Subject: Keyed drill chuck attachment for our veterinary handpiece

Dear design office,

We sell a battery handpiece for bone surgery on animals. Surgeons want a keyed three-jaw drill chuck attachment for it, so that one attachment takes every round drill, pin and wire from 0.5 to 4 mm. Long pins must pass right through into our hollow drive. We expect to sell 1,000 a year. It is a premium instrument: reliability comes before price.

It must fit our coupling. The shank is 15.9 mm in diameter and 22.5 mm long, up to a stop shoulder. It has four grooves at 90 degrees, 3.2 mm wide, 1.2 mm deep and 22 mm long, with flared mouths and slanted side branches (drawing to follow). Our drive shaft needs an 11 mm clear bore, 9 mm deep. It turns a 6.35 mm hexagon, 7 mm long, that starts 1 mm inside the shank. Clinics already own standard K0 keys, with a 3.19 mm pilot and an 11 mm pinion.

The handpiece runs at up to 1,350 rpm, forward, reverse or oscillating. It works at 1 Nm and stalls at 3 Nm. With 2 Nm on the key, a smooth 4 mm pin must not slip at 1 Nm under 150 N of thrust. A stall in either direction must neither damage the attachment nor loosen anything in it. Allow also for a 100 N pull on a stuck drill, and for 50 N sideways on a drill, 60 mm ahead of the nose.

After each operation it is washed, oiled and autoclaved at 134 °C. Nothing may rust, and fluid must stay out of the running parts. Gloves must not catch on it.

Please keep it under 90 mm long with the jaws in any position, under 30 mm across and under 160 g. Our workshop must be able to renew worn jaws and running parts.

Kind regards,
Product manager, surgical handpieces

The designer's answer:

**What the surgeon's hand and the handpiece impose**

Lengths run forward from the shank's rear end. The worst loads are:
- Side load: 50 N, 60 mm ahead of the nose.
- Thrust: 150 N rearward. Pull: 100 N forward.
- Torque: 3 Nm at a stall, either way.
- Key: 2 Nm. An 11 mm pinion on a toothed ring of about 22 mm roughly doubles it, to 4 Nm.

**Design decisions**

1. **Bearings in both head and shank.** The front bearing is a 698 (8 x 19 x 6 mm) in the head, centred at 33.2 mm. Two MR128 (8 x 12 x 3.5 mm) sit in the shank, centred at 16.3 mm. The nose is at 72.5 mm, so the side load acts 99.3 mm ahead of the front bearing. The tail pair carries 50 x 99.3 / 16.9 = 294 N and the front bearing 344 N. Their static ratings are about 440 and 730 N.
   - Thrust sets the front bearing's size. Bearings this thin are often limited along the axis to a quarter of their static rating. A 688 (8 x 16 x 5 mm), rated at about 470 N, would allow only 118 N of the 150 N. The 698 allows about 182 N.
   - With a 688 as the rear bearing, also in the head, the two would stand at most 6.4 mm apart, behind a 1 mm rib and a spring washer. The 688 would then see 50 x 99.3 / 6.4 = 776 N.
   - Keeping the 16.9 mm span inside the head would add 10.5 mm and bring the length to 90.4 mm, over the limit.

2. **A thin but sufficient shank.** The 12 mm bore leaves 0.75 mm under the coupling grooves. If only that ring (13.5 over 12 mm) carried the bending, the stress would be 50 N x 120.5 mm / 90.7 mm³ = 66 N/mm². The housing is 17-4PH stainless steel, aged to 40 HRC, which yields at about 1,000 N/mm²; a threefold notch effect would still give only 200.

3. **Play taken out by a spring.** A wave washer gives 13 N at a height of 0.8 mm and pushes the tail bearings forward against the front one. A ground spacer, nominally 9.1 mm long, sets that height. Thrust enters the front bearing through the spindle's collar. A pull goes through circlip, shim and bearing to a screwed retainer.

4. **A lip seal at each end.** At 1,350 rpm the 10 mm seal land runs at only 0.7 m/s, so contact seals are suitable. They are FKM, for the steam. The chuck and the wire passage stay open, so that they can be rinsed.

5. **A hollow spindle with a separate chuck.** The passage is 4.2 mm in the spindle and 5 mm in the chuck, with a funnel at each end of the spindle. At the hexagon, a 6.35 mm tube with this bore sees 3,000 / 40.7 = 74 N/mm² at a stall, and 246 N/mm² while the chuck is screwed on with 10 Nm. At the funnel's 5.1 mm mouth these rise to 102 and 340 N/mm²; the steel yields in shear at about 600. A spindle and chuck in one piece would save a joint, but the chuck would cover the retainer's spanner holes, only 0.3 mm away. The chuck therefore screws on with 5/16-24 UNF, centred by a 5.98 mm pilot in a 6 mm bore.

6. **A mount that survives reverse.** It is seated with 10 Nm. At a friction of 0.15 this clamps with 10,000 / (0.17 + 0.63 + 0.67) = 6,800 N, and takes 6.8 x (0.63 + 0.67 - 0.17) = 7.7 Nm to undo. The stall gives 3 Nm. Steam-proof threadlocker is in reserve.

7. **Jaws slanted at 14 degrees.** The jaws are pushed by a nut with a 1.25 mm pitch. Its mean thread radius is 7.1 mm and its thrust face has a mean radius of 8.7 mm. With 4 Nm the three jaws get 4,000 / (7.1 x tan 10.1° + 0.15 x 8.7) = 1,550 N. The tool gets 1,550 / tan 22.5° = 3,740 N.
   - A smooth 4 mm pin then holds 3,740 x 0.15 x 2 mm = 1.1 Nm.
   - At 20 degrees the force would fall to 2,860 N and the grip to 0.86 Nm, which fails.
   - At 10 degrees the stroke would grow from 7.8 to 11 mm, and the jaws would stand further out on thin wires.

8. **A range set by two stops.** The jaws' flanks meet at an opening of 0.3 mm, so a 0.5 mm wire is really squeezed. Their tails meet the body's rear flange at 4.18 mm.

9. **A split nut held by the toothed sleeve.** The nut lies in a groove between the 18.6 mm thrust collar and the 15 mm nose. With its 12.4 mm bore, a whole ring could pass neither. A body in two pieces would put a joint in the path of the clamping force. So the nut is in two halves, and the sleeve is pressed over them with 0.06 mm of interference. The lead angle is 1.6 degrees against a friction angle of 8.5, so the setting locks itself.

10. **A key that needs no spindle lock.** The key pivots in the chuck's own nose, so the 4 Nm on the sleeve is reacted there and does not turn the spindle. Its axis is 26.7 mm from the chuck's rear face. The pinion reaches back to 21.2 mm, 0.3 mm short of the tooth roots at the rim.

**How 1,000 a year are made**

This number does not repay moulds or dies, and the seats need grinding anyway. Every piece that is not bought is cut from bar.
- **Housing:** turned from both ends; grooves end-milled on a dividing head; aged; seats and shank ground. It has a 1.5 mm wide thread relief and 0.5 mm lead-ins.
- **Spindle (17-4PH, 44 HRC):** turned, drilled from both ends, hexagon milled, aged, then ground between centres that sit in the funnels.
- **Chuck body (420, 46 HRC):** jaw bores and key holes drilled in the solid blank, before grooves can interrupt the drill; then turned, hardened, ground and honed.
- **Jaws (440C, 56 HRC):** one rod diameter; teeth and bite milled; hardened and ground.
- **Nut (420, 50 HRC):** one ring turned, thread-milled, hardened, ground and split. The halves stay paired.
- **Sleeve (420, 50 HRC):** turned, teeth milled, hardened, seat ground.
- **Retainer and spacer (303):** turned. The spacer is left 0.5 mm long for grinding.
- **Bought:** three bearings, two seals, wave washer, shim and circlip.

**From loose jaws to a running chuck**

1. Slide the jaws into the body from the nose and level them.
2. Grease the nut halves, lay them in from both sides, and press the sleeve on from the nose up to its shoulder.
3. Press the front bearing on the spindle; add shim and circlip.
4. Measure the stack and the housing, and grind the spacer to leave 0.8 mm for the wave washer. Fit the spacer and press on the tail bearings.
5. Press the tail seal into the shank and drop in the wave washer. Insert the spindle with a fitting sleeve over its hexagon, to spare the seal's lip.
6. Press the front seal into the retainer. Screw it home with 3 Nm and low-strength threadlocker.
7. Hold the hexagon and screw the chuck on with 10 Nm and steam-proof threadlocker.
8. Check run-out, grip and the wire passage.

**Check against the brief**

| Target | Verdict |
|---|---|
| Tools 0.5 to 4 mm | Opening met: 0.3 to 4.18 mm. The jaws' strength on the thinnest wire is to be tested |
| 4 mm pins pass through | Met: 4.18 mm between the open jaws, 4.2 mm in the spindle |
| Coupling, hexagon, K0 key | Given sizes met, including the 11 x 9 mm drive bore, with key holes of 3.25 mm; flares and side branches are assumed until the buyer's drawing arrives; the mesh with the key's teeth is to be tested |
| Up to 1,350 rpm, all modes | To be tested |
| No slip at 1 Nm with 150 N | To be tested: the pin's surface needs √(500² + 150²) = 522 N, friction gives about 560 N at an assumed 0.15, which oil can lower. If the pin slips, the jaw angle must be reduced |
| 3 Nm stall, no damage or loosening | Spindle and mount meet it by calculation; the jaws and the hold of their setting are to be tested |
| 150 N thrust, 100 N pull | Front bearing meets both by calculation: a quarter of its static rating is about 182 N, against 150 N of thrust, and 113 N from the pull and the spring's 13 N. Both are to be tested |
| 50 N sideways at 60 mm | Front bearing meets it by calculation: 344 N of 730. The tail pair's 294 N of 440 assumes an even split; one alone is rated at about 220 N, so the split must be worked out. The jaws' hold is to be tested |
| Washing, 134 °C steam, no rust, sealed | Stainless and FKM throughout, but 303, 420 and 440C need passivation, not yet specified. Nut and jaws are open to fluid: the buyer must say if that is allowed. Rust and sealing are to be tested |
| Gloves do not catch | Housing and sleeve edges rounded; tooth tips and jaws to be tried with gloves |
| Under 90 mm long | Met: 79.9 mm with the jaws shut |
| Under 30 mm across | Met: 26.1 mm |
| Under 160 g | Met: about 149 g |
| Workshop can renew parts | Met: chuck and retainer unscrew, sleeve presses off; jaws and nut are renewed as a set, and new bearings need a spacer ground to suit |
| Price | Not costed |

Still open before release:
- A smooth shank slips before the 3 Nm stall. Only shanks with flats reach it. Grip also falls with diameter, to about 0.56 Nm on a 2 mm pin. The buyer must be asked about both.
- On a 0.5 mm wire the jaws stand 7 mm out of the nose and bend with an estimated 630 N/mm², still to be tested. Less friction in the greased thread raises this, so the worst case must be worked out too.
- The tail bearings reach their static rating at about 75 N sideways, so there is little room for abuse. If the split overloads one, the head must grow to widen the span, and be lightened to stay under 160 g.
- The sleeve's press fit is estimated to hold 7.9 Nm at its loosest, against 4 Nm from the key. This needs a test with grease on the seat.

design.py (build123d, millimetres) builds the pieces and their assembly, and ends with product, the parts list, where each made piece names the folder of its shop programs. Its other words: bodies: what moves as one, the first standing still; joins: how the copies of a body hold; joints: a tree, each at 0 in the pose drawn; holds_by: the pair that keeps a setting, or hand, or load; flexible: thin and springy; stops: copies that meet at the end of a range; couples: gears, screws, belts and cables; order: each copy with the way it comes from, and how far; show: about six seconds of the product at work; stands: false if it is held, hung or bolted down; mounted: what a wall, door or bench holds; part_of: the larger machine; yearly: how many are made in a year; spec: the ratings, loads, sizes and flows of such a product; tolerances: datums, sizes and fits that matter, by piece.

FILE: design.py
"""Keyed three-jaw drill chuck attachment, 0.5 to 4 mm, cannulated, for a veterinary handpiece."""
from math import asin, atan, cos, degrees, pi, radians, sin, sqrt, tan

from build123d import *


EDGE = 0.2  # broken edges
LEAD_IN = 0.5  # chamfers that start a thread or a seat
CARBIDE_POINT, STEEL_POINT = 140, 118  # drills

# Bought parts
BEARING_BORE, BEARING_D, BEARING_W, INNER_RING_D, SHIELD_D = 8, 19, 6, 10.6, 16.7  # 698, which locates the spindle
TAIL_BEARINGS, TAIL_BEARING_D, TAIL_BEARING_W, TAIL_RING_D, TAIL_SHIELD_D = 2, 12, 3.5, 9.1, 11  # MR128, sliding in an H6 seat
SHIELD_SINK, SHIELD_GAP = 0.3, 0.05
WAVES, WAVE_D, WAVE_BORE, WAVE_T, WAVE_H, WAVE_FREE = 3, 11.8, 9.7, 0.2, 0.8, 1.1  # spring washer that preloads the bearings
SEAL_BORE, SEAL_D, SEAL_W, SEAL_WALL, SEAL_TIGHT = 10, 14, 3, 0.6, 0.1
TAIL_SEAL_BORE, TAIL_SEAL_D, TAIL_SEAL_W = 7, 11, 2
CLIP_T, CLIP_GROOVE_D, CLIP_GROOVE_W = 0.8, 7.6, 0.9  # DIN 471 for an 8 mm shaft
SHIM_D, SHIM_T = 10, 0.5  # keeps the circlip's lugs off the bearing's seal
CLIP_BACK, CLIP_LUG, CLIP_LUG_W, CLIP_GAP, CLIP_HOLE = 1.5, 3.2, 2.4, 1.8, 1.2

# Housing, from the shank's end
SHANK_D, SHANK_L, SHANK_ROUND = 15.9, 22.5, 1.5  # the handpiece maker's own bayonet coupling
HEAD_L, HEAD_REAR_D, HEAD_FRONT_D = 19.6, 26.1, 25
HEAD_REAR_ROUND, HEAD_FRONT_ROUND = 0.6, 1.4
HOUSING_L = SHANK_L + HEAD_L
GROOVES, GROOVE_W, GROOVE_DEPTH, GROOVE_L = 4, 3.2, 1.2, 22
FLARE_L, FLARE_W = 8.8, 12.4  # the width is taken round the shank, just beyond its end
BRANCH_Z, BRANCH_L, BRANCH_W, BRANCH_SLANT, BRANCH_BLEND = 10, 5.5, 2.6, 23, 0.5
MOUTH_D, MOUTH_DEPTH = 20.8, 0.4
SOCKET_D, SOCKET_L = TAIL_SEAL_D, 11  # room for the handpiece's shaft, with the tail seal at its bottom
RIB_BORE, RIB_L, CLIP_ROOM_D, CLIP_ROOM_L = 9.5, 1, 14.4, 1.9  # the rib seats the seal and the wave washer

# Retainer, bearings and spacer
RETAINER_D, RETAINER_PITCH, RETAINER_L, RETAINER_THREAD_L = 20, 0.75, 5.5, 3.5  # M20 x 0.75
RETAINER_NOSE_D, RETAINER_BORE, SEAL_POCKET = 18.8, 10.4, 3.2
SPANNER_HOLES, SPANNER_D, SPANNER_DEPTH, SPANNER_CIRCLE = 4, 1.5, 1.5, 13.3
RELIEF_D, RELIEF_W = 20.2, 1.5
RETAINER_TOP = HOUSING_L - MOUTH_DEPTH
RETAINER_Z = RETAINER_TOP - RETAINER_L
RELIEF_Z = RETAINER_TOP - RETAINER_THREAD_L - RELIEF_W
FRONT_BEARING_Z = RETAINER_Z - BEARING_W
SHIM_Z, CLIP_ROOM_Z = FRONT_BEARING_Z - SHIM_T, FRONT_BEARING_Z - CLIP_ROOM_L
CLIP_Z, WAVE_Z = SHIM_Z - CLIP_T, SOCKET_L + RIB_L
TAIL_BEARING_Z = WAVE_Z + WAVE_H
SPACER_Z = TAIL_BEARING_Z + TAIL_BEARINGS * TAIL_BEARING_W
SPACER_D, SPACER_BORE, SPACER_L = 9.7, 8.1, CLIP_Z - SPACER_Z  # between the circlip and the tail bearings' inner rings
SPACER_STOCK = 0.5  # the spacer is made this much longer, and ground to suit its housing, shim, circlip and tail bearings
CHUCK_GAP = 0.3  # between the turning chuck and the retainer
CHUCK_Z = RETAINER_TOP + CHUCK_GAP

# Spindle, from its tail
SPINDLE_Z, CANNULA_D, TAIL_D = 1, 4.2, TAIL_SEAL_BORE
FUNNEL_D, FUNNEL_ANGLE = 5.1, 60  # leads wires in at both ends, and takes the grinder's centres
JOURNAL_D, JOURNAL_LEAD = BEARING_BORE + 0.002, 1  # the light end of k5, for thin rings
JOURNAL_BAND = [-0.001, 0.005]  # the limits of k5
HEX_AF, HEX_L = 6.35, 7  # 1/4 inch hexagon for the handpiece's socket
MOUNT_D, MOUNT_PITCH, MOUNT_L = 7.94, 25.4 / 24, 9.5  # 5/16-24 UNF chuck mount
MOUNT_RELIEF_D, MOUNT_RELIEF_W = 6.6, 1.6
PILOT_BORE, PILOT_D, PILOT_END = 6, 5.98, 15.1  # centres the chuck and shuts its thread off from the wire passage
CLIP_GROOVE_Z, JOURNAL_Z = CLIP_Z - SPINDLE_Z, TAIL_BEARING_Z - EDGE - SPINDLE_Z
COLLAR_Z, MOUNT_Z = RETAINER_Z - SPINDLE_Z, CHUCK_Z - SPINDLE_Z
PILOT_Z, SPINDLE_L = MOUNT_Z + MOUNT_L, MOUNT_Z + PILOT_END

# Chuck body, from its rear face
BODY_L, REAR_FACE_D, NECK_D, NECK_L, FLANGE_D = 30.5, 12.2, 13.6, 1.1, 18.9
NOSE_D, NOSE_FACE_D, NOSE_CHAMFER = 15, 12, 1.6
KEY_HOLE_D, KEY_MOUTH_D, KEY_HOLE_Z, KEY_HOLE_DEPTH = 3.25, 3.6, 26.7, 3  # chuck key K0: pilot 3.19, pinion 11
WAIST_D, WAIST_Z, WAIST_L = 10.2, 8, 4.5  # room for the jaws' tails, which stop on its rear wall
THRUST_D, NUT_GROOVE_D, NUT_Z, NUT_PLAY = 18.6, 11.8, 15.2, 0.12
THROUGH_D, TAP_DRILL_D, TAP_DRILL_L, TAPPED_L, PILOT_DEPTH = 5, 6.9, 13.2, 11.6, PILOT_END + EDGE

# Sleeve, from its rear edge
SLEEVE_D, SLEEVE_L, SLEEVE_Z, SLEEVE_ROUND = 21.6, 19.5, 3.6, 0.4
CROWN_H, CROWN_R, CROWN_ROUND = 1.5, 4.4, 1
TEETH, ROOT_Z, ROOT_W, ROOT_R, ROOT_SLOPE, PRESSURE_ANGLE = 23, 17.3, 0.8, 0.5, 20, 20  # for key K0; straight flanks
SKIRT_BORE, SEAT_D, CROWN_BORE = 19, 18.5, 15.1

# Jaws; heights and radii are taken along and across the chuck's axis
JAWS, JAW_ANGLE, JAW_BORE, JAW_D = 3, 14, 4, 3.97
TIP_OUT, TIP_R, OPENING = 1.4, 1.6, 3.3
JAW_H, JAW_TEETH = 21.7, 10
SHUT_OPENING = 0.3  # the jaws meet only below the thinnest wire, 0.5
SLOPE, JAW_COS, JAW_SIN = tan(radians(JAW_ANGLE)), cos(radians(JAW_ANGLE)), sin(radians(JAW_ANGLE))
TAIL_R, TAIL_Z = TIP_R + JAW_H * SLOPE, BODY_L + TIP_OUT - JAW_H
JAW_BACK = JAW_D / 2 / JAW_COS  # from a jaw's axis out to its crests
JAW_ROD_L = JAW_H / JAW_COS + JAW_D / 2 * SLOPE
BITE_X = OPENING / 2 - TAIL_R
BITE_W = SHUT_OPENING * tan(pi / JAWS)
JAW_PLACES, NUT_SPLITS = [75 + k * 360 / JAWS for k in range(JAWS)], [45, 225]  # degrees along the nut's thread

# Split nut with a conical right-hand buttress thread
NUT_D, NUT_L, NUT_LEAD = SEAT_D + 0.06, 5, 0.3  # the two halves of one ring butt on each other, pressed into the sleeve
PITCH, THREAD_DEPTH, TOOTH_DEPTH = 1.25, 0.8, 0.8
CREST_PLAY, FLANK_PLAY, BREAK_OUT = 0.2, 0.02, 0.1
NUT_ROOT_R = TAIL_R - (NUT_Z - TAIL_Z) * SLOPE + JAW_BACK + CREST_PLAY  # at the rear face
NUT_REAR_R = NUT_ROOT_R - THREAD_DEPTH
NUT_BORE = 12.4  # where the cone of the crests ends
NUT_CONE_L = (NUT_REAR_R - NUT_BORE / 2) / SLOPE
NUT_MOUTH_D, NUT_MOUTH_L = 2 * NUT_ROOT_R + EDGE, 1.15  # chamfer that trims the thread's end
TOOTH_R = 6  # the jaws' teeth curve as the nut's small end does
LEAD_ANGLE = degrees(atan(PITCH / (pi * (NUT_ROOT_R + NUT_BORE / 2))))
NOSE_Z, SEAT_TOP = NUT_Z + NUT_L + NUT_PLAY, NUT_Z + NUT_L - SLEEVE_Z
SEAT_Z = SEAT_TOP - NUT_L

# Jaw travel along the chuck's axis
CLOSING = (OPENING - SHUT_OPENING) / 2 / SLOPE
WITHDRAWAL = TAIL_Z - (JAW_D / 2 - EDGE) * JAW_SIN - WAIST_Z

HOUSING_TURN, CHUCK_TURN, SLEEVE_TURN = -78.5, -99, -85


def half_section(*points):
    """A closed half section from (diameter, z) corners."""
    return Polygon(*[(d / 2, z) for d, z in points], align=None)


def corner(sketch, d, z):
    return sketch.vertices().sort_by_distance((d / 2, z, 0))[0]


def point_length(d, angle=CARBIDE_POINT):
    return d / 2 / tan(radians(angle / 2))


def ring(outside, bore, length):
    with BuildPart() as part:
        with BuildSketch():
            Circle(outside / 2)
            Circle(bore / 2, mode=Mode.SUBTRACT)
        extrude(amount=length)
    return part.part


def housing_outline():
    """The housing's half section before it is bored."""
    with BuildSketch() as outline:
        with BuildLine():
            rear, front = (HEAD_REAR_D / 2, SHANK_L), (HEAD_FRONT_D / 2, HOUSING_L)
            Polyline(front, (0, HOUSING_L), (0, 0), (SHANK_D / 2, 0), (SHANK_D / 2, SHANK_L), rear)
            TangentArc(rear, front, tangent=(0, 1))
        make_face()
        fillet(corner(outline, SHANK_D, 0), SHANK_ROUND)
        fillet(corner(outline, HEAD_REAR_D, SHANK_L), HEAD_REAR_ROUND)
        fillet(corner(outline, HEAD_FRONT_D, HOUSING_L), HEAD_FRONT_ROUND)
    return outline.face()


def groove_outline(radius):
    """One bayonet groove, unrolled at a radius: x runs round the shank, y along it. Groove and branch keep their width at any depth."""
    side, shrink = radius * asin(GROOVE_W / 2 / radius), 2 * radius / SHANK_D
    flare, mouth = (side, FLARE_L), (shrink * FLARE_W / 2, -LEAD_IN)
    branch = Vector(shrink * cos(radians(BRANCH_SLANT)), sin(radians(BRANCH_SLANT))) * BRANCH_L
    with BuildSketch() as groove:
        with BuildLine():
            Line((0, -LEAD_IN), mouth)
            TangentArc(flare, mouth, tangent=(0, -1))
            Line(flare, (side, GROOVE_L - side))
            RadiusArc((side, GROOVE_L - side), (0, GROOVE_L), -side)
            mirror(about=Plane.YZ)
        make_face()
        with Locations((0, BRANCH_Z)):
            SlotCenterPoint(branch / 2, branch, BRANCH_W)
        forks = [v for v in groove.vertices() if abs(v.X - side) < EDGE and FLARE_L + EDGE < v.Y < BRANCH_Z + BRANCH_W]
        fillet(forks, BRANCH_BLEND)
    return groove.face()


def groove_walls():
    """The room between one groove's walls, which run straight through its outlines at the floor and at the rim."""
    steps = [k / 8 for k in range(9)]
    floor, rim = ([[Vector(r * cos(p.X / r), r * sin(p.X / r), p.Y) for p in edge.positions(steps)] for edge in groove_outline(r).edges()]
                  for r in (SHANK_D / 2 - GROOVE_DEPTH, SHANK_D / 2))
    ends = []
    for x in (SHANK_D / 4, SHANK_D / 2 + LEAD_IN):
        curves = [[a + (b - a) * (x - a.X) / (b.X - a.X) for a, b in zip(low, high)] for low, high in zip(floor, rim)]
        ends.append(Face(Wire([Edge.make_spline(curve, parameters=steps) for curve in curves])))
    with BuildPart() as room:
        loft(ends, ruled=True)
    return room.part


def make_housing():
    outline, walls = housing_outline(), groove_walls()
    with BuildPart() as groove:
        add(walls)
        Cylinder(SHANK_D / 2 - GROOVE_DEPTH, 2 * SHANK_L, rotation=(0, 0, 180), mode=Mode.SUBTRACT)
    with BuildPart() as housing:
        with BuildSketch(Plane.XZ):
            add(outline)
            with BuildSketch(mode=Mode.SUBTRACT):
                half_section((0, 0), (SOCKET_D + 2 * EDGE, 0), (SOCKET_D, LEAD_IN), (SOCKET_D, SOCKET_L), (RIB_BORE, SOCKET_L),
                             (RIB_BORE, WAVE_Z), (TAIL_BEARING_D, WAVE_Z), (TAIL_BEARING_D, CLIP_ROOM_Z - LEAD_IN),
                             (TAIL_BEARING_D + LEAD_IN, CLIP_ROOM_Z), (CLIP_ROOM_D, CLIP_ROOM_Z), (CLIP_ROOM_D, FRONT_BEARING_Z),
                             (BEARING_D, FRONT_BEARING_Z), (BEARING_D, RELIEF_Z - LEAD_IN), (BEARING_D + 2 * EDGE, RELIEF_Z),
                             (RELIEF_D, RELIEF_Z), (RELIEF_D, RELIEF_Z + RELIEF_W), (RETAINER_D, RELIEF_Z + RELIEF_W),
                             (RETAINER_D, RETAINER_TOP), (MOUTH_D, RETAINER_TOP), (MOUTH_D, HOUSING_L), (0, HOUSING_L))
        revolve(axis=Axis.Z)
        with PolarLocations(0, GROOVES):
            add(groove.part, mode=Mode.SUBTRACT)
    return housing.part


def make_spindle():
    funnel = point_length(FUNNEL_D - CANNULA_D, FUNNEL_ANGLE)
    with BuildPart() as spindle:
        with BuildSketch(Plane.XZ):
            half_section((CANNULA_D, funnel), (FUNNEL_D, 0), (HEX_AF - EDGE, 0), (TAIL_D, JOURNAL_LEAD),
                         (TAIL_D, JOURNAL_Z - JOURNAL_LEAD), (JOURNAL_D, JOURNAL_Z), (JOURNAL_D, COLLAR_Z), (SEAL_BORE, COLLAR_Z),
                         (SEAL_BORE, MOUNT_Z - LEAD_IN), (SEAL_BORE - 2 * EDGE, MOUNT_Z), (MOUNT_RELIEF_D, MOUNT_Z),
                         (MOUNT_RELIEF_D, MOUNT_Z + MOUNT_RELIEF_W), (MOUNT_D, MOUNT_Z + MOUNT_RELIEF_W),
                         (MOUNT_D, PILOT_Z - (MOUNT_D - MOUNT_RELIEF_D) / 2), (MOUNT_RELIEF_D, PILOT_Z), (PILOT_D, PILOT_Z),
                         (PILOT_D, SPINDLE_L - EDGE), (PILOT_D - EDGE, SPINDLE_L), (FUNNEL_D, SPINDLE_L),
                         (CANNULA_D, SPINDLE_L - funnel))
            with Locations((CLIP_GROOVE_D / 2, CLIP_GROOVE_Z)):
                Rectangle(1, CLIP_GROOVE_W, align=Align.MIN, mode=Mode.SUBTRACT)
        revolve(axis=Axis.Z)
        with BuildSketch():
            Circle(TAIL_D)
            RegularPolygon(HEX_AF / 2, 6, major_radius=False, mode=Mode.SUBTRACT)
        extrude(amount=HEX_L, mode=Mode.SUBTRACT)
    return spindle.part


def make_retainer():
    thread_z = RETAINER_L - RETAINER_THREAD_L
    with BuildPart() as retainer:
        with BuildSketch(Plane.XZ):
            half_section((SEAL_D + 2 * EDGE, 0), (RETAINER_NOSE_D, 0), (RETAINER_NOSE_D, thread_z - LEAD_IN),
                         (RETAINER_D, thread_z), (RETAINER_D, RETAINER_L - EDGE), (RETAINER_D - 2 * EDGE, RETAINER_L),
                         (RETAINER_BORE, RETAINER_L), (RETAINER_BORE, SEAL_POCKET), (SEAL_D, SEAL_POCKET), (SEAL_D, LEAD_IN))
        revolve(axis=Axis.Z)
        with Locations((0, 0, RETAINER_L)), PolarLocations(SPANNER_CIRCLE / 2, SPANNER_HOLES):
            Hole(SPANNER_D / 2, SPANNER_DEPTH)
    return retainer.part


def make_inner_spacer():
    return ring(SPACER_D, SPACER_BORE, SPACER_L)


JAW_SEAT = Pos(TAIL_R, 0, TAIL_Z) * Rot(Y=-JAW_ANGLE)  # a jaw in the body


def make_chuck_body():
    flange_z = NECK_L + (FLANGE_D - NECK_D) / 2
    thrust_z = WAIST_Z + WAIST_L
    with BuildPart() as key_hole:
        with BuildSketch(Plane.XZ):
            half_section((0, -KEY_HOLE_DEPTH - point_length(KEY_HOLE_D, STEEL_POINT)), (KEY_HOLE_D, -KEY_HOLE_DEPTH),
                         (KEY_HOLE_D, (KEY_HOLE_D - KEY_MOUTH_D) / 2), (KEY_MOUTH_D + 2 * EDGE, EDGE), (0, EDGE))
        revolve(axis=Axis.Z)
    with BuildPart() as body:
        with BuildSketch(Plane.XZ):
            half_section((MOUNT_D + EDGE, 0), (REAR_FACE_D, 0), (NECK_D, NECK_L), (FLANGE_D, flange_z), (FLANGE_D, WAIST_Z),
                         (WAIST_D, WAIST_Z), (WAIST_D, thrust_z), (THRUST_D, thrust_z), (THRUST_D, NUT_Z),
                         (NUT_GROOVE_D, NUT_Z), (NUT_GROOVE_D, NOSE_Z), (NOSE_D, NOSE_Z), (NOSE_D, BODY_L - NOSE_CHAMFER),
                         (NOSE_FACE_D, BODY_L), (THROUGH_D, BODY_L), (THROUGH_D, PILOT_DEPTH), (PILOT_BORE, PILOT_DEPTH),
                         (PILOT_BORE, TAP_DRILL_L + point_length(TAP_DRILL_D - PILOT_BORE)), (TAP_DRILL_D, TAP_DRILL_L),
                         (TAP_DRILL_D, TAPPED_L), (MOUNT_D, TAPPED_L), (MOUNT_D, EDGE / 2))
        revolve(axis=Axis.Z)
        with PolarLocations(0, JAWS), Locations(JAW_SEAT * Pos(Z=-LEAD_IN)):
            Cylinder(JAW_BORE / 2, BODY_L, align=(Align.CENTER, Align.CENTER, Align.MIN), mode=Mode.SUBTRACT)
        with PolarLocations(NOSE_D / 2, JAWS, 180 / JAWS), Locations(Pos(Z=KEY_HOLE_Z) * Rot(Y=90)):
            add(key_hole.part, mode=Mode.SUBTRACT)
    return body.part


def sleeve_outline():
    with BuildSketch() as wall:
        with BuildLine():
            crest, rim = (CROWN_BORE / 2, SLEEVE_L), (SLEEVE_D / 2, SLEEVE_L - CROWN_H)
            Polyline(crest, (CROWN_BORE / 2, SEAT_TOP), (SEAT_D / 2, SEAT_TOP), (SEAT_D / 2, SEAT_Z + LEAD_IN),
                     (SKIRT_BORE / 2, SEAT_Z), (SKIRT_BORE / 2, 0), (SLEEVE_D / 2, 0), rim)
            RadiusArc(crest, rim, CROWN_R)
        make_face()
        fillet(corner(wall, SLEEVE_D, 0), SLEEVE_ROUND)
        fillet(corner(wall, SLEEVE_D, SLEEVE_L - CROWN_H), CROWN_ROUND)
    return wall.face()


def make_sleeve():
    outline, flank, height = sleeve_outline(), tan(radians(PRESSURE_ANGLE)), SLEEVE_L - ROOT_Z
    inward = (-cos(radians(ROOT_SLOPE)), 0, sin(radians(ROOT_SLOPE)))
    with BuildPart() as gap:
        with BuildSketch(Plane((SLEEVE_D / 2, 0, ROOT_Z), x_dir=(0, -1, 0), z_dir=inward)) as form:
            top = ROOT_W / 2 + height * flank
            Polygon((-ROOT_W / 2, 0), (ROOT_W / 2, 0), (top, height), (-top, height), align=None)
            fillet(form.vertices().group_by(Axis.Y)[0], ROOT_R)
        extrude(amount=(SLEEVE_D - CROWN_BORE) / 2 + 1, both=True)
    with BuildPart() as sleeve:
        with BuildSketch(Plane.XZ):
            add(outline)
        revolve(axis=Axis.Z)
        with PolarLocations(0, TEETH):
            add(gap.part, mode=Mode.SUBTRACT)
    return sleeve.part


def buttress(r, z, depth):
    """A thread groove with its root at (r, z): the load flank square to the axis, the other at 45 degrees."""
    back = depth / (1 - SLOPE)
    return Polygon((r, z), (r + back, z - back), (r + depth, z), align=None)


def nut_half(start):
    """The half of the nut that begins start degrees along its thread."""
    overrun = 10
    with BuildPart() as half:
        with BuildSketch(Plane.XZ):
            half_section((NUT_MOUTH_D, 0), (NUT_D, 0), (NUT_D, NUT_L - NUT_LEAD), (NUT_D - 2 * EDGE, NUT_L),
                         (NUT_BORE, NUT_L), (NUT_BORE, NUT_CONE_L), (2 * (NUT_REAR_R - NUT_MOUTH_L * SLOPE), NUT_MOUTH_L))
        revolve(axis=Axis.Z, revolution_arc=180)
        for turn in range(-2, int(NUT_L / PITCH) + 1):
            z = PITCH * (turn + (start - overrun) / 360)
            root, rise = NUT_ROOT_R - z * SLOPE, PITCH * (180 + 2 * overrun) / 360
            helix = Edge.make_helix(PITCH / JAW_COS, rise, root, (0, 0, z), angle=-JAW_ANGLE)
            with BuildSketch(Plane.XZ.rotated((0, 0, -overrun))):
                buttress(root, z, -THREAD_DEPTH - BREAK_OUT)
            sweep(path=helix.rotate(Axis.Z, -overrun), is_frenet=True, mode=Mode.SUBTRACT)
    return half.part


def make_nut_half_a():
    return nut_half(NUT_SPLITS[0])


def make_nut_half_b():
    return nut_half(NUT_SPLITS[1])


def tooth_roots(place):
    """(x, z) of each groove's root from a jaw's tail, across and along the chuck's axis."""
    first = (NUT_Z - TAIL_Z + PITCH * place / 360 + FLANK_PLAY) % PITCH
    return [(JAW_BACK - TOOTH_DEPTH - (first + k * PITCH) * SLOPE, first + k * PITCH) for k in range(JAW_TEETH)]


def jaw(place):
    upright = Plane(Rot(Y=JAW_ANGLE))  # square to the chuck's axis
    with BuildPart() as groove:
        with BuildSketch(Plane.XZ.rotated((0, 0, -30))):
            buttress(TOOTH_R, 0, TOOTH_DEPTH + BREAK_OUT)
        revolve(axis=Axis.Z, revolution_arc=60)
    with BuildPart() as part:
        Cylinder(JAW_D / 2, JAW_ROD_L, align=(Align.CENTER, Align.CENTER, Align.MIN))
        chamfer(part.edges().sort_by(Axis.Z)[0], EDGE)
        with BuildSketch(upright.offset(JAW_H)):  # the tip, the bite and its flanks at 120 degrees
            wide = BITE_W / 2 + JAW_D / 2 * tan(pi / JAWS)
            Polygon((BITE_X, -BITE_W / 2), (BITE_X + JAW_D / 2, -wide), (JAW_D, -wide), (JAW_D, wide),
                    (BITE_X + JAW_D / 2, wide), (BITE_X, BITE_W / 2), align=None)
        extrude(amount=-BODY_L, mode=Mode.INTERSECT)
        with Locations(upright), Locations(*[Pos(x - TOOTH_R, 0, z) * Rot(X=LEAD_ANGLE) for x, z in tooth_roots(place)]):
            add(groove.part, mode=Mode.SUBTRACT)
    return part.part


def make_jaw_a():
    return jaw(JAW_PLACES[0])


def make_jaw_b():
    return jaw(JAW_PLACES[1])


def make_jaw_c():
    return jaw(JAW_PLACES[2])


def make_shim():
    return ring(SHIM_D, SPACER_BORE, SHIM_T)


def make_inner_ring():
    return ring(INNER_RING_D, BEARING_BORE, BEARING_W)


def make_tail_inner_ring():
    return ring(TAIL_RING_D, BEARING_BORE, TAIL_BEARING_W)


def sealed_ring(outside, width, inner_ring, shield):
    blank = ring(outside, inner_ring + 2 * SHIELD_GAP, width)
    with BuildPart() as outer:
        add(blank)
        with Locations((0, 0, 0), (0, 0, width)):
            Cylinder(shield / 2, 2 * SHIELD_SINK, mode=Mode.SUBTRACT)
    return outer.part


def make_outer_ring():
    return sealed_ring(BEARING_D, BEARING_W, INNER_RING_D, SHIELD_D)


def make_tail_outer_ring():
    return sealed_ring(TAIL_BEARING_D, TAIL_BEARING_W, TAIL_RING_D, TAIL_SHIELD_D)


def lip_seal(shaft, seat, width):
    heel, pocket = shaft + SEAL_WALL, seat - 2 * SEAL_WALL
    lip, case = shaft - SEAL_TIGHT, seat + SEAL_TIGHT
    with BuildPart() as seal:
        with BuildSketch(Plane.XZ):  # the lip faces away from the bearings
            half_section((heel, 0), (case, 0), (case, width - LEAD_IN), (seat - 2 * EDGE, width), (pocket, width),
                         (pocket, SEAL_WALL), (heel + 2 * SEAL_WALL, SEAL_WALL), (heel + SEAL_WALL, width - EDGE),
                         (lip, width - SEAL_WALL), (lip, width - 2 * SEAL_WALL))
        revolve(axis=Axis.Z)
    return seal.part


def make_seal():
    return lip_seal(SEAL_BORE, SEAL_D, SEAL_W)


def make_tail_seal():
    return lip_seal(TAIL_SEAL_BORE, TAIL_SEAL_D, TAIL_SEAL_W)


def make_wave_washer():
    rise, turns = (WAVE_H - WAVE_T) / 2, [radians(angle) for angle in range(0, 360, 10)]
    rims = [Edge.make_spline([(d / 2 * cos(a), d / 2 * sin(a), rise + rise * cos(WAVES * a)) for a in turns], periodic=True)
            for d in (WAVE_BORE, WAVE_D)]
    with BuildPart() as washer:
        extrude(Face.make_surface_from_curves(*rims), WAVE_T, dir=(0, 0, 1))
    return washer.part


def make_circlip():
    inner, across = CLIP_GROOVE_D / 2, (CLIP_GAP + CLIP_LUG_W) / 2
    down = sqrt((inner + CLIP_LUG - CLIP_HOLE) ** 2 - across**2)
    with BuildPart() as clip:
        with BuildSketch():
            with Locations((0, 0.2 * CLIP_BACK)):
                Circle(inner + 0.8 * CLIP_BACK)
            with Locations((-across, -0.6 * inner), (across, -0.6 * inner)):
                Rectangle(CLIP_LUG_W, inner + CLIP_LUG, align=(Align.CENTER, Align.MAX))
            Circle(inner + CLIP_LUG, mode=Mode.INTERSECT)
            Circle(inner, mode=Mode.SUBTRACT)
            Rectangle(CLIP_GAP, inner + 2 * CLIP_LUG, align=(Align.CENTER, Align.MAX), mode=Mode.SUBTRACT)
            with Locations((-across, -down), (across, -down)):
                Circle(CLIP_HOLE / 2, mode=Mode.SUBTRACT)
        extrude(amount=CLIP_T)
    return clip.part


JAW_TURNS = [CHUCK_TURN + k * 360 / JAWS for k in range(JAWS)]
NUT_TURN = CHUCK_TURN - JAW_PLACES[0] + NUT_SPLITS[0]

if __name__ == "__main__":
    chuck = Pos(Z=CHUCK_Z)
    tail_bearings = [Pos(Z=SPACER_Z - (k + 1) * TAIL_BEARING_W) for k in range(TAIL_BEARINGS)]
    tail_inner_ring, tail_outer_ring = make_tail_inner_ring(), make_tail_outer_ring()
    assembly = Compound(children=[
        Rot(Z=HOUSING_TURN) * make_housing(),  # Housing-1
        Pos(Z=SPINDLE_Z) * make_spindle(),  # Spindle-1
        Pos(Z=FRONT_BEARING_Z) * make_inner_ring(),  # Bearing inner ring-1
        Pos(Z=FRONT_BEARING_Z) * make_outer_ring(),  # Bearing outer ring-1
        Pos(Z=SHIM_Z) * make_shim(),  # Shim-1
        Pos(Z=CLIP_Z) * make_circlip(),  # Circlip-1
        Pos(Z=SPACER_Z) * make_inner_spacer(),  # Inner spacer-1
        *[place * tail_inner_ring for place in tail_bearings],  # Tail bearing inner ring
        *[place * tail_outer_ring for place in tail_bearings],  # Tail bearing outer ring
        Pos(Z=WAVE_Z) * make_wave_washer(),  # Wave washer-1
        Pos(Z=SOCKET_L) * Rot(X=180) * make_tail_seal(),  # Tail seal-1
        Pos(Z=RETAINER_Z) * make_retainer(),  # Retainer-1
        Pos(Z=RETAINER_Z + SEAL_POCKET - SEAL_W) * make_seal(),  # Shaft seal-1
        chuck * Rot(Z=CHUCK_TURN) * make_chuck_body(),  # Chuck body-1
        chuck * Rot(Z=JAW_TURNS[0]) * JAW_SEAT * make_jaw_a(),  # Jaw A-1
        chuck * Rot(Z=JAW_TURNS[1]) * JAW_SEAT * make_jaw_b(),  # Jaw B-1
        chuck * Rot(Z=JAW_TURNS[2]) * JAW_SEAT * make_jaw_c(),  # Jaw C-1
        chuck * Pos(Z=NUT_Z) * Rot(Z=NUT_TURN) * make_nut_half_a(),  # Nut half A-1
        chuck * Pos(Z=NUT_Z) * Rot(Z=NUT_TURN + 180) * make_nut_half_b(),  # Nut half B-1
        chuck * Pos(Z=SLEEVE_Z) * Rot(Z=SLEEVE_TURN) * make_sleeve(),  # Sleeve-1
    ])


def heading(turn, outward=1, up=0):
    return [outward * cos(radians(turn)), outward * sin(radians(turn)), up]


UP, DOWN = [0, 0, 1], [0, 0, -1]
JAW_WAYS = {letter: heading(turn, -JAW_SIN, JAW_COS) for letter, turn in zip("ABC", JAW_TURNS)}
OPEN, SHUT = -360 * WITHDRAWAL / PITCH, 360 * CLOSING / PITCH
INNER_RINGS = ["Bearing inner ring-1", "Tail bearing inner ring-1", "Tail bearing inner ring-2"]
STEAM_PROOF = "stainless, C3, FKM seals, autoclave grease for 134 C steam"

product = {
    "name": "Keyed drill chuck attachment",
    "yearly": 1000,
    "pieces": {
        "Housing": {"folder": "housing", "material": "stainless steel 17-4PH", "finish": "stainless steel", "threads": [
            {"male": False, "d": RETAINER_D, "pitch": RETAINER_PITCH, "from": [0, 0, RETAINER_TOP], "to": [0, 0, RELIEF_Z + RELIEF_W]}]},
        "Spindle": {"folder": "spindle", "material": "stainless steel 17-4PH", "finish": "stainless steel", "threads": [
            {"male": True, "d": MOUNT_D, "pitch": MOUNT_PITCH, "from": [0, 0, PILOT_Z], "to": [0, 0, MOUNT_Z + MOUNT_RELIEF_W]}]},
        "Retainer": {"folder": "retainer", "material": "stainless steel 303", "finish": "stainless steel", "threads": [
            {"male": True, "d": RETAINER_D, "pitch": RETAINER_PITCH, "from": [0, 0, RETAINER_L - RETAINER_THREAD_L], "to": [0, 0, RETAINER_L]}]},
        "Inner spacer": {"folder": "inner_spacer", "material": "stainless steel 303", "finish": "stainless steel"},
        "Chuck body": {"folder": "chuck_body", "material": "stainless steel 420", "finish": "stainless steel", "threads": [
            {"male": False, "d": MOUNT_D, "pitch": MOUNT_PITCH, "from": [0, 0, 0], "to": [0, 0, TAPPED_L]}]},
        "Sleeve": {"folder": "sleeve", "material": "stainless steel 420", "finish": "stainless steel"},
        **{f"Jaw {k}": {"folder": f"jaw_{k.lower()}", "material": "stainless steel 440C", "finish": "stainless steel"} for k in "ABC"},
        **{f"Nut half {k}": {"folder": f"nut_half_{k.lower()}", "material": "stainless steel 420", "finish": "stainless steel"} for k in "AB"},
        **{f"Bearing {side} ring": {"bought": f"ball bearing 698 8 x 19 x 6, {STEAM_PROOF}", "material": "stainless steel 440C",
                                    "finish": "stainless steel"}
           for side in ("inner", "outer")},
        **{f"Tail bearing {side} ring": {"bought": f"ball bearing MR128 8 x 12 x 3.5, {STEAM_PROOF}", "material": "stainless steel 440C",
                                         "finish": "stainless steel"} for side in ("inner", "outer")},
        "Wave washer": {"bought": f"wave spring washer {WAVE_D} x {WAVE_BORE} x {WAVE_T}, free height {WAVE_FREE}, 13 N at {WAVE_H}",
                        "material": "stainless spring steel 301", "finish": "stainless steel", "grams": 0.04, "flexible": True},
        "Tail seal": {"bought": "rotary shaft seal 7 x 11 x 2, FKM", "material": "rubber FKM", "finish": "black rubber", "grams": 0.2},
        "Shaft seal": {"bought": "rotary shaft seal 10 x 14 x 3, FKM", "material": "rubber FKM", "finish": "black rubber", "grams": 0.4},
        "Shim": {"bought": "shim ring 8 x 10 x 0.5, stainless", "material": "stainless steel 304", "finish": "stainless steel", "grams": 0.1},
        "Circlip": {"bought": "shaft circlip DIN 471 8 x 0.8, groove 7.6 x 0.9", "material": "stainless spring steel 301",
                    "finish": "stainless steel", "grams": 0.24, "flexible": True},
    },
    "bodies": {
        "housing": ["Housing-1"],
        "spindle": ["Spindle-1", *INNER_RINGS, "Inner spacer-1", "Shim-1", "Circlip-1", "Chuck body-1"],
        "sleeve": ["Sleeve-1", "Nut half A-1", "Nut half B-1"],
        **{f"jaw {k}": [f"Jaw {k}-1"] for k in "ABC"},
    },
    "joins": [
        *[[copy, "Spindle-1", "press"] for copy in INNER_RINGS], ["Circlip-1", "Spindle-1", "snap"],
        ["Shaft seal-1", "Retainer-1", "press"], ["Tail seal-1", "Housing-1", "press"],
        ["Nut half A-1", "Sleeve-1", "press"], ["Nut half B-1", "Sleeve-1", "press"],
        # screwed home with 10 N m, so that it takes over 7 N m to undo; steam-proof threadlocker seals thread and pilot
        ["Chuck body-1", "Spindle-1", "glue"],
        ["Retainer-1", "Housing-1", "glue"],  # screwed home with 3 N m and low-strength threadlocker
    ],
    "joints": [
        {"name": "spindle", "type": "hinge", "on": "housing", "moves": "spindle", "at": [0, 0, FRONT_BEARING_Z], "axis": UP},
        {"name": "sleeve", "type": "hinge", "on": "spindle", "moves": "sleeve", "at": [0, 0, CHUCK_Z + NUT_Z], "axis": DOWN,
         "range": [OPEN, SHUT], "holds_by": ["Nut half A-1", "Jaw A-1"]},  # the whole thread locks itself by friction
        *[{"name": f"jaw {k}", "type": "slide", "on": "spindle", "moves": f"jaw {k}", "at": heading(turn, TAIL_R, CHUCK_Z + TAIL_Z),
           "axis": JAW_WAYS[k], "range": [-WITHDRAWAL / JAW_COS, CLOSING / JAW_COS]} for k, turn in zip("ABC", JAW_TURNS)],
    ],
    # each jaw runs on both nut halves in turn
    "couples": [{"follows": f"jaw {k}", "drive": "sleeve", "ratio": PITCH / JAW_COS / 360, "between": [f"Jaw {k}-1", f"Nut half {half}-1"]}
                for k, half in zip("ABC", "AAB")],
    "stops": [*[{"joint": f"jaw {k}", "at": CLOSING / JAW_COS, "between": [f"Jaw {k}-1", f"Jaw {other}-1"]} for k, other in zip("ABC", "BCA")],
              *[{"joint": f"jaw {k}", "at": -WITHDRAWAL / JAW_COS, "between": [f"Jaw {k}-1", "Chuck body-1"]} for k in "ABC"]],
    "order": [
        {"group": "chuck", "steps": [
            {"put": ["Chuck body-1"]},
            *[{"put": [f"Jaw {k}-1"], "from": way, "travel": 28} for k, way in JAW_WAYS.items()],
            # the nut's thread and thrust face get steam-proof PTFE grease
            {"put": ["Nut half A-1"], "from": heading(NUT_TURN + 90), "travel": 15},
            {"put": ["Nut half B-1"], "from": heading(NUT_TURN - 90), "travel": 15},
            {"put": ["Sleeve-1"], "from": UP, "travel": 32}]},
        {"group": "shaft", "steps": [
            {"put": ["Spindle-1"]},
            {"put": ["Bearing inner ring-1", "Bearing outer ring-1"], "from": DOWN, "travel": 38},
            {"put": ["Shim-1"], "from": DOWN, "travel": 33},
            {"put": ["Circlip-1"], "from": DOWN, "travel": 33},
            {"put": ["Inner spacer-1"], "from": DOWN, "travel": 32},
            *[{"put": [f"Tail bearing inner ring-{n}", f"Tail bearing outer ring-{n}"], "from": DOWN, "travel": 22} for n in (1, 2)]]},
        {"group": "gland", "steps": [{"put": ["Retainer-1"]}, {"put": ["Shaft seal-1"], "from": DOWN, "travel": 6}]},
        {"put": ["Housing-1"]},
        {"put": ["Tail seal-1"], "from": DOWN, "travel": 14},
        {"put": ["Wave washer-1"], "from": UP, "travel": 33},
        {"put": ["@shaft"], "from": UP, "travel": 44},  # a fitting sleeve on the hexagon spares the seal's lip
        {"put": ["@gland"], "from": UP, "travel": 18},  # screwed in with a pin spanner
        {"put": ["@chuck"], "from": UP, "travel": 12},  # screwed on while the hexagon is held
    ],
    "show": [{"move": {"sleeve": 1440}, "seconds": 2.5}, {"move": {"spindle": 720}, "seconds": 2, "steady": True},
             {"move": {"sleeve": 0}, "seconds": 2}],
    "tolerances": {"Spindle": {"features": [{"at": [JOURNAL_D / 2, 0, z - SPINDLE_Z], "size": JOURNAL_BAND}
                                            for z in (TAIL_BEARING_Z + TAIL_BEARING_W, FRONT_BEARING_Z + BEARING_W / 2)]}},
    "stands": False,
    "mounted": ["Housing-1"],
    "part_of": "veterinary drill handpiece",
    "spec": {
        "size": [HEAD_REAR_D, HEAD_REAR_D, CHUCK_Z + BODY_L + TIP_OUT],
        "grams": 149,
        "mates": [["Housing-1", "handpiece bayonet shank 15.9"], ["Spindle-1", "drive hexagon 6.35"], ["Chuck body-1", "chuck key K0"],
                  ["Spindle-1", "5/16-24"], ["Chuck body-1", "5/16-24"], ["Spindle-1", "shaft seat 698"], ["Housing-1", "housing seat 698"]],
        "work": [{"drive": "sleeve", "by": "hand", "out": "jaw A", "travel": 8}],  # run up by hand, then tightened with the key
        # the key pivots in the chuck body, so the torque on the sleeve never reaches the spindle
        "loads": [{"joint": "spindle", "newton_metres": 3}, {"joint": "sleeve", "newton_metres": 4},
                  {"on": "Chuck body-1", "newtons": 150, "way": DOWN}],
    },
}
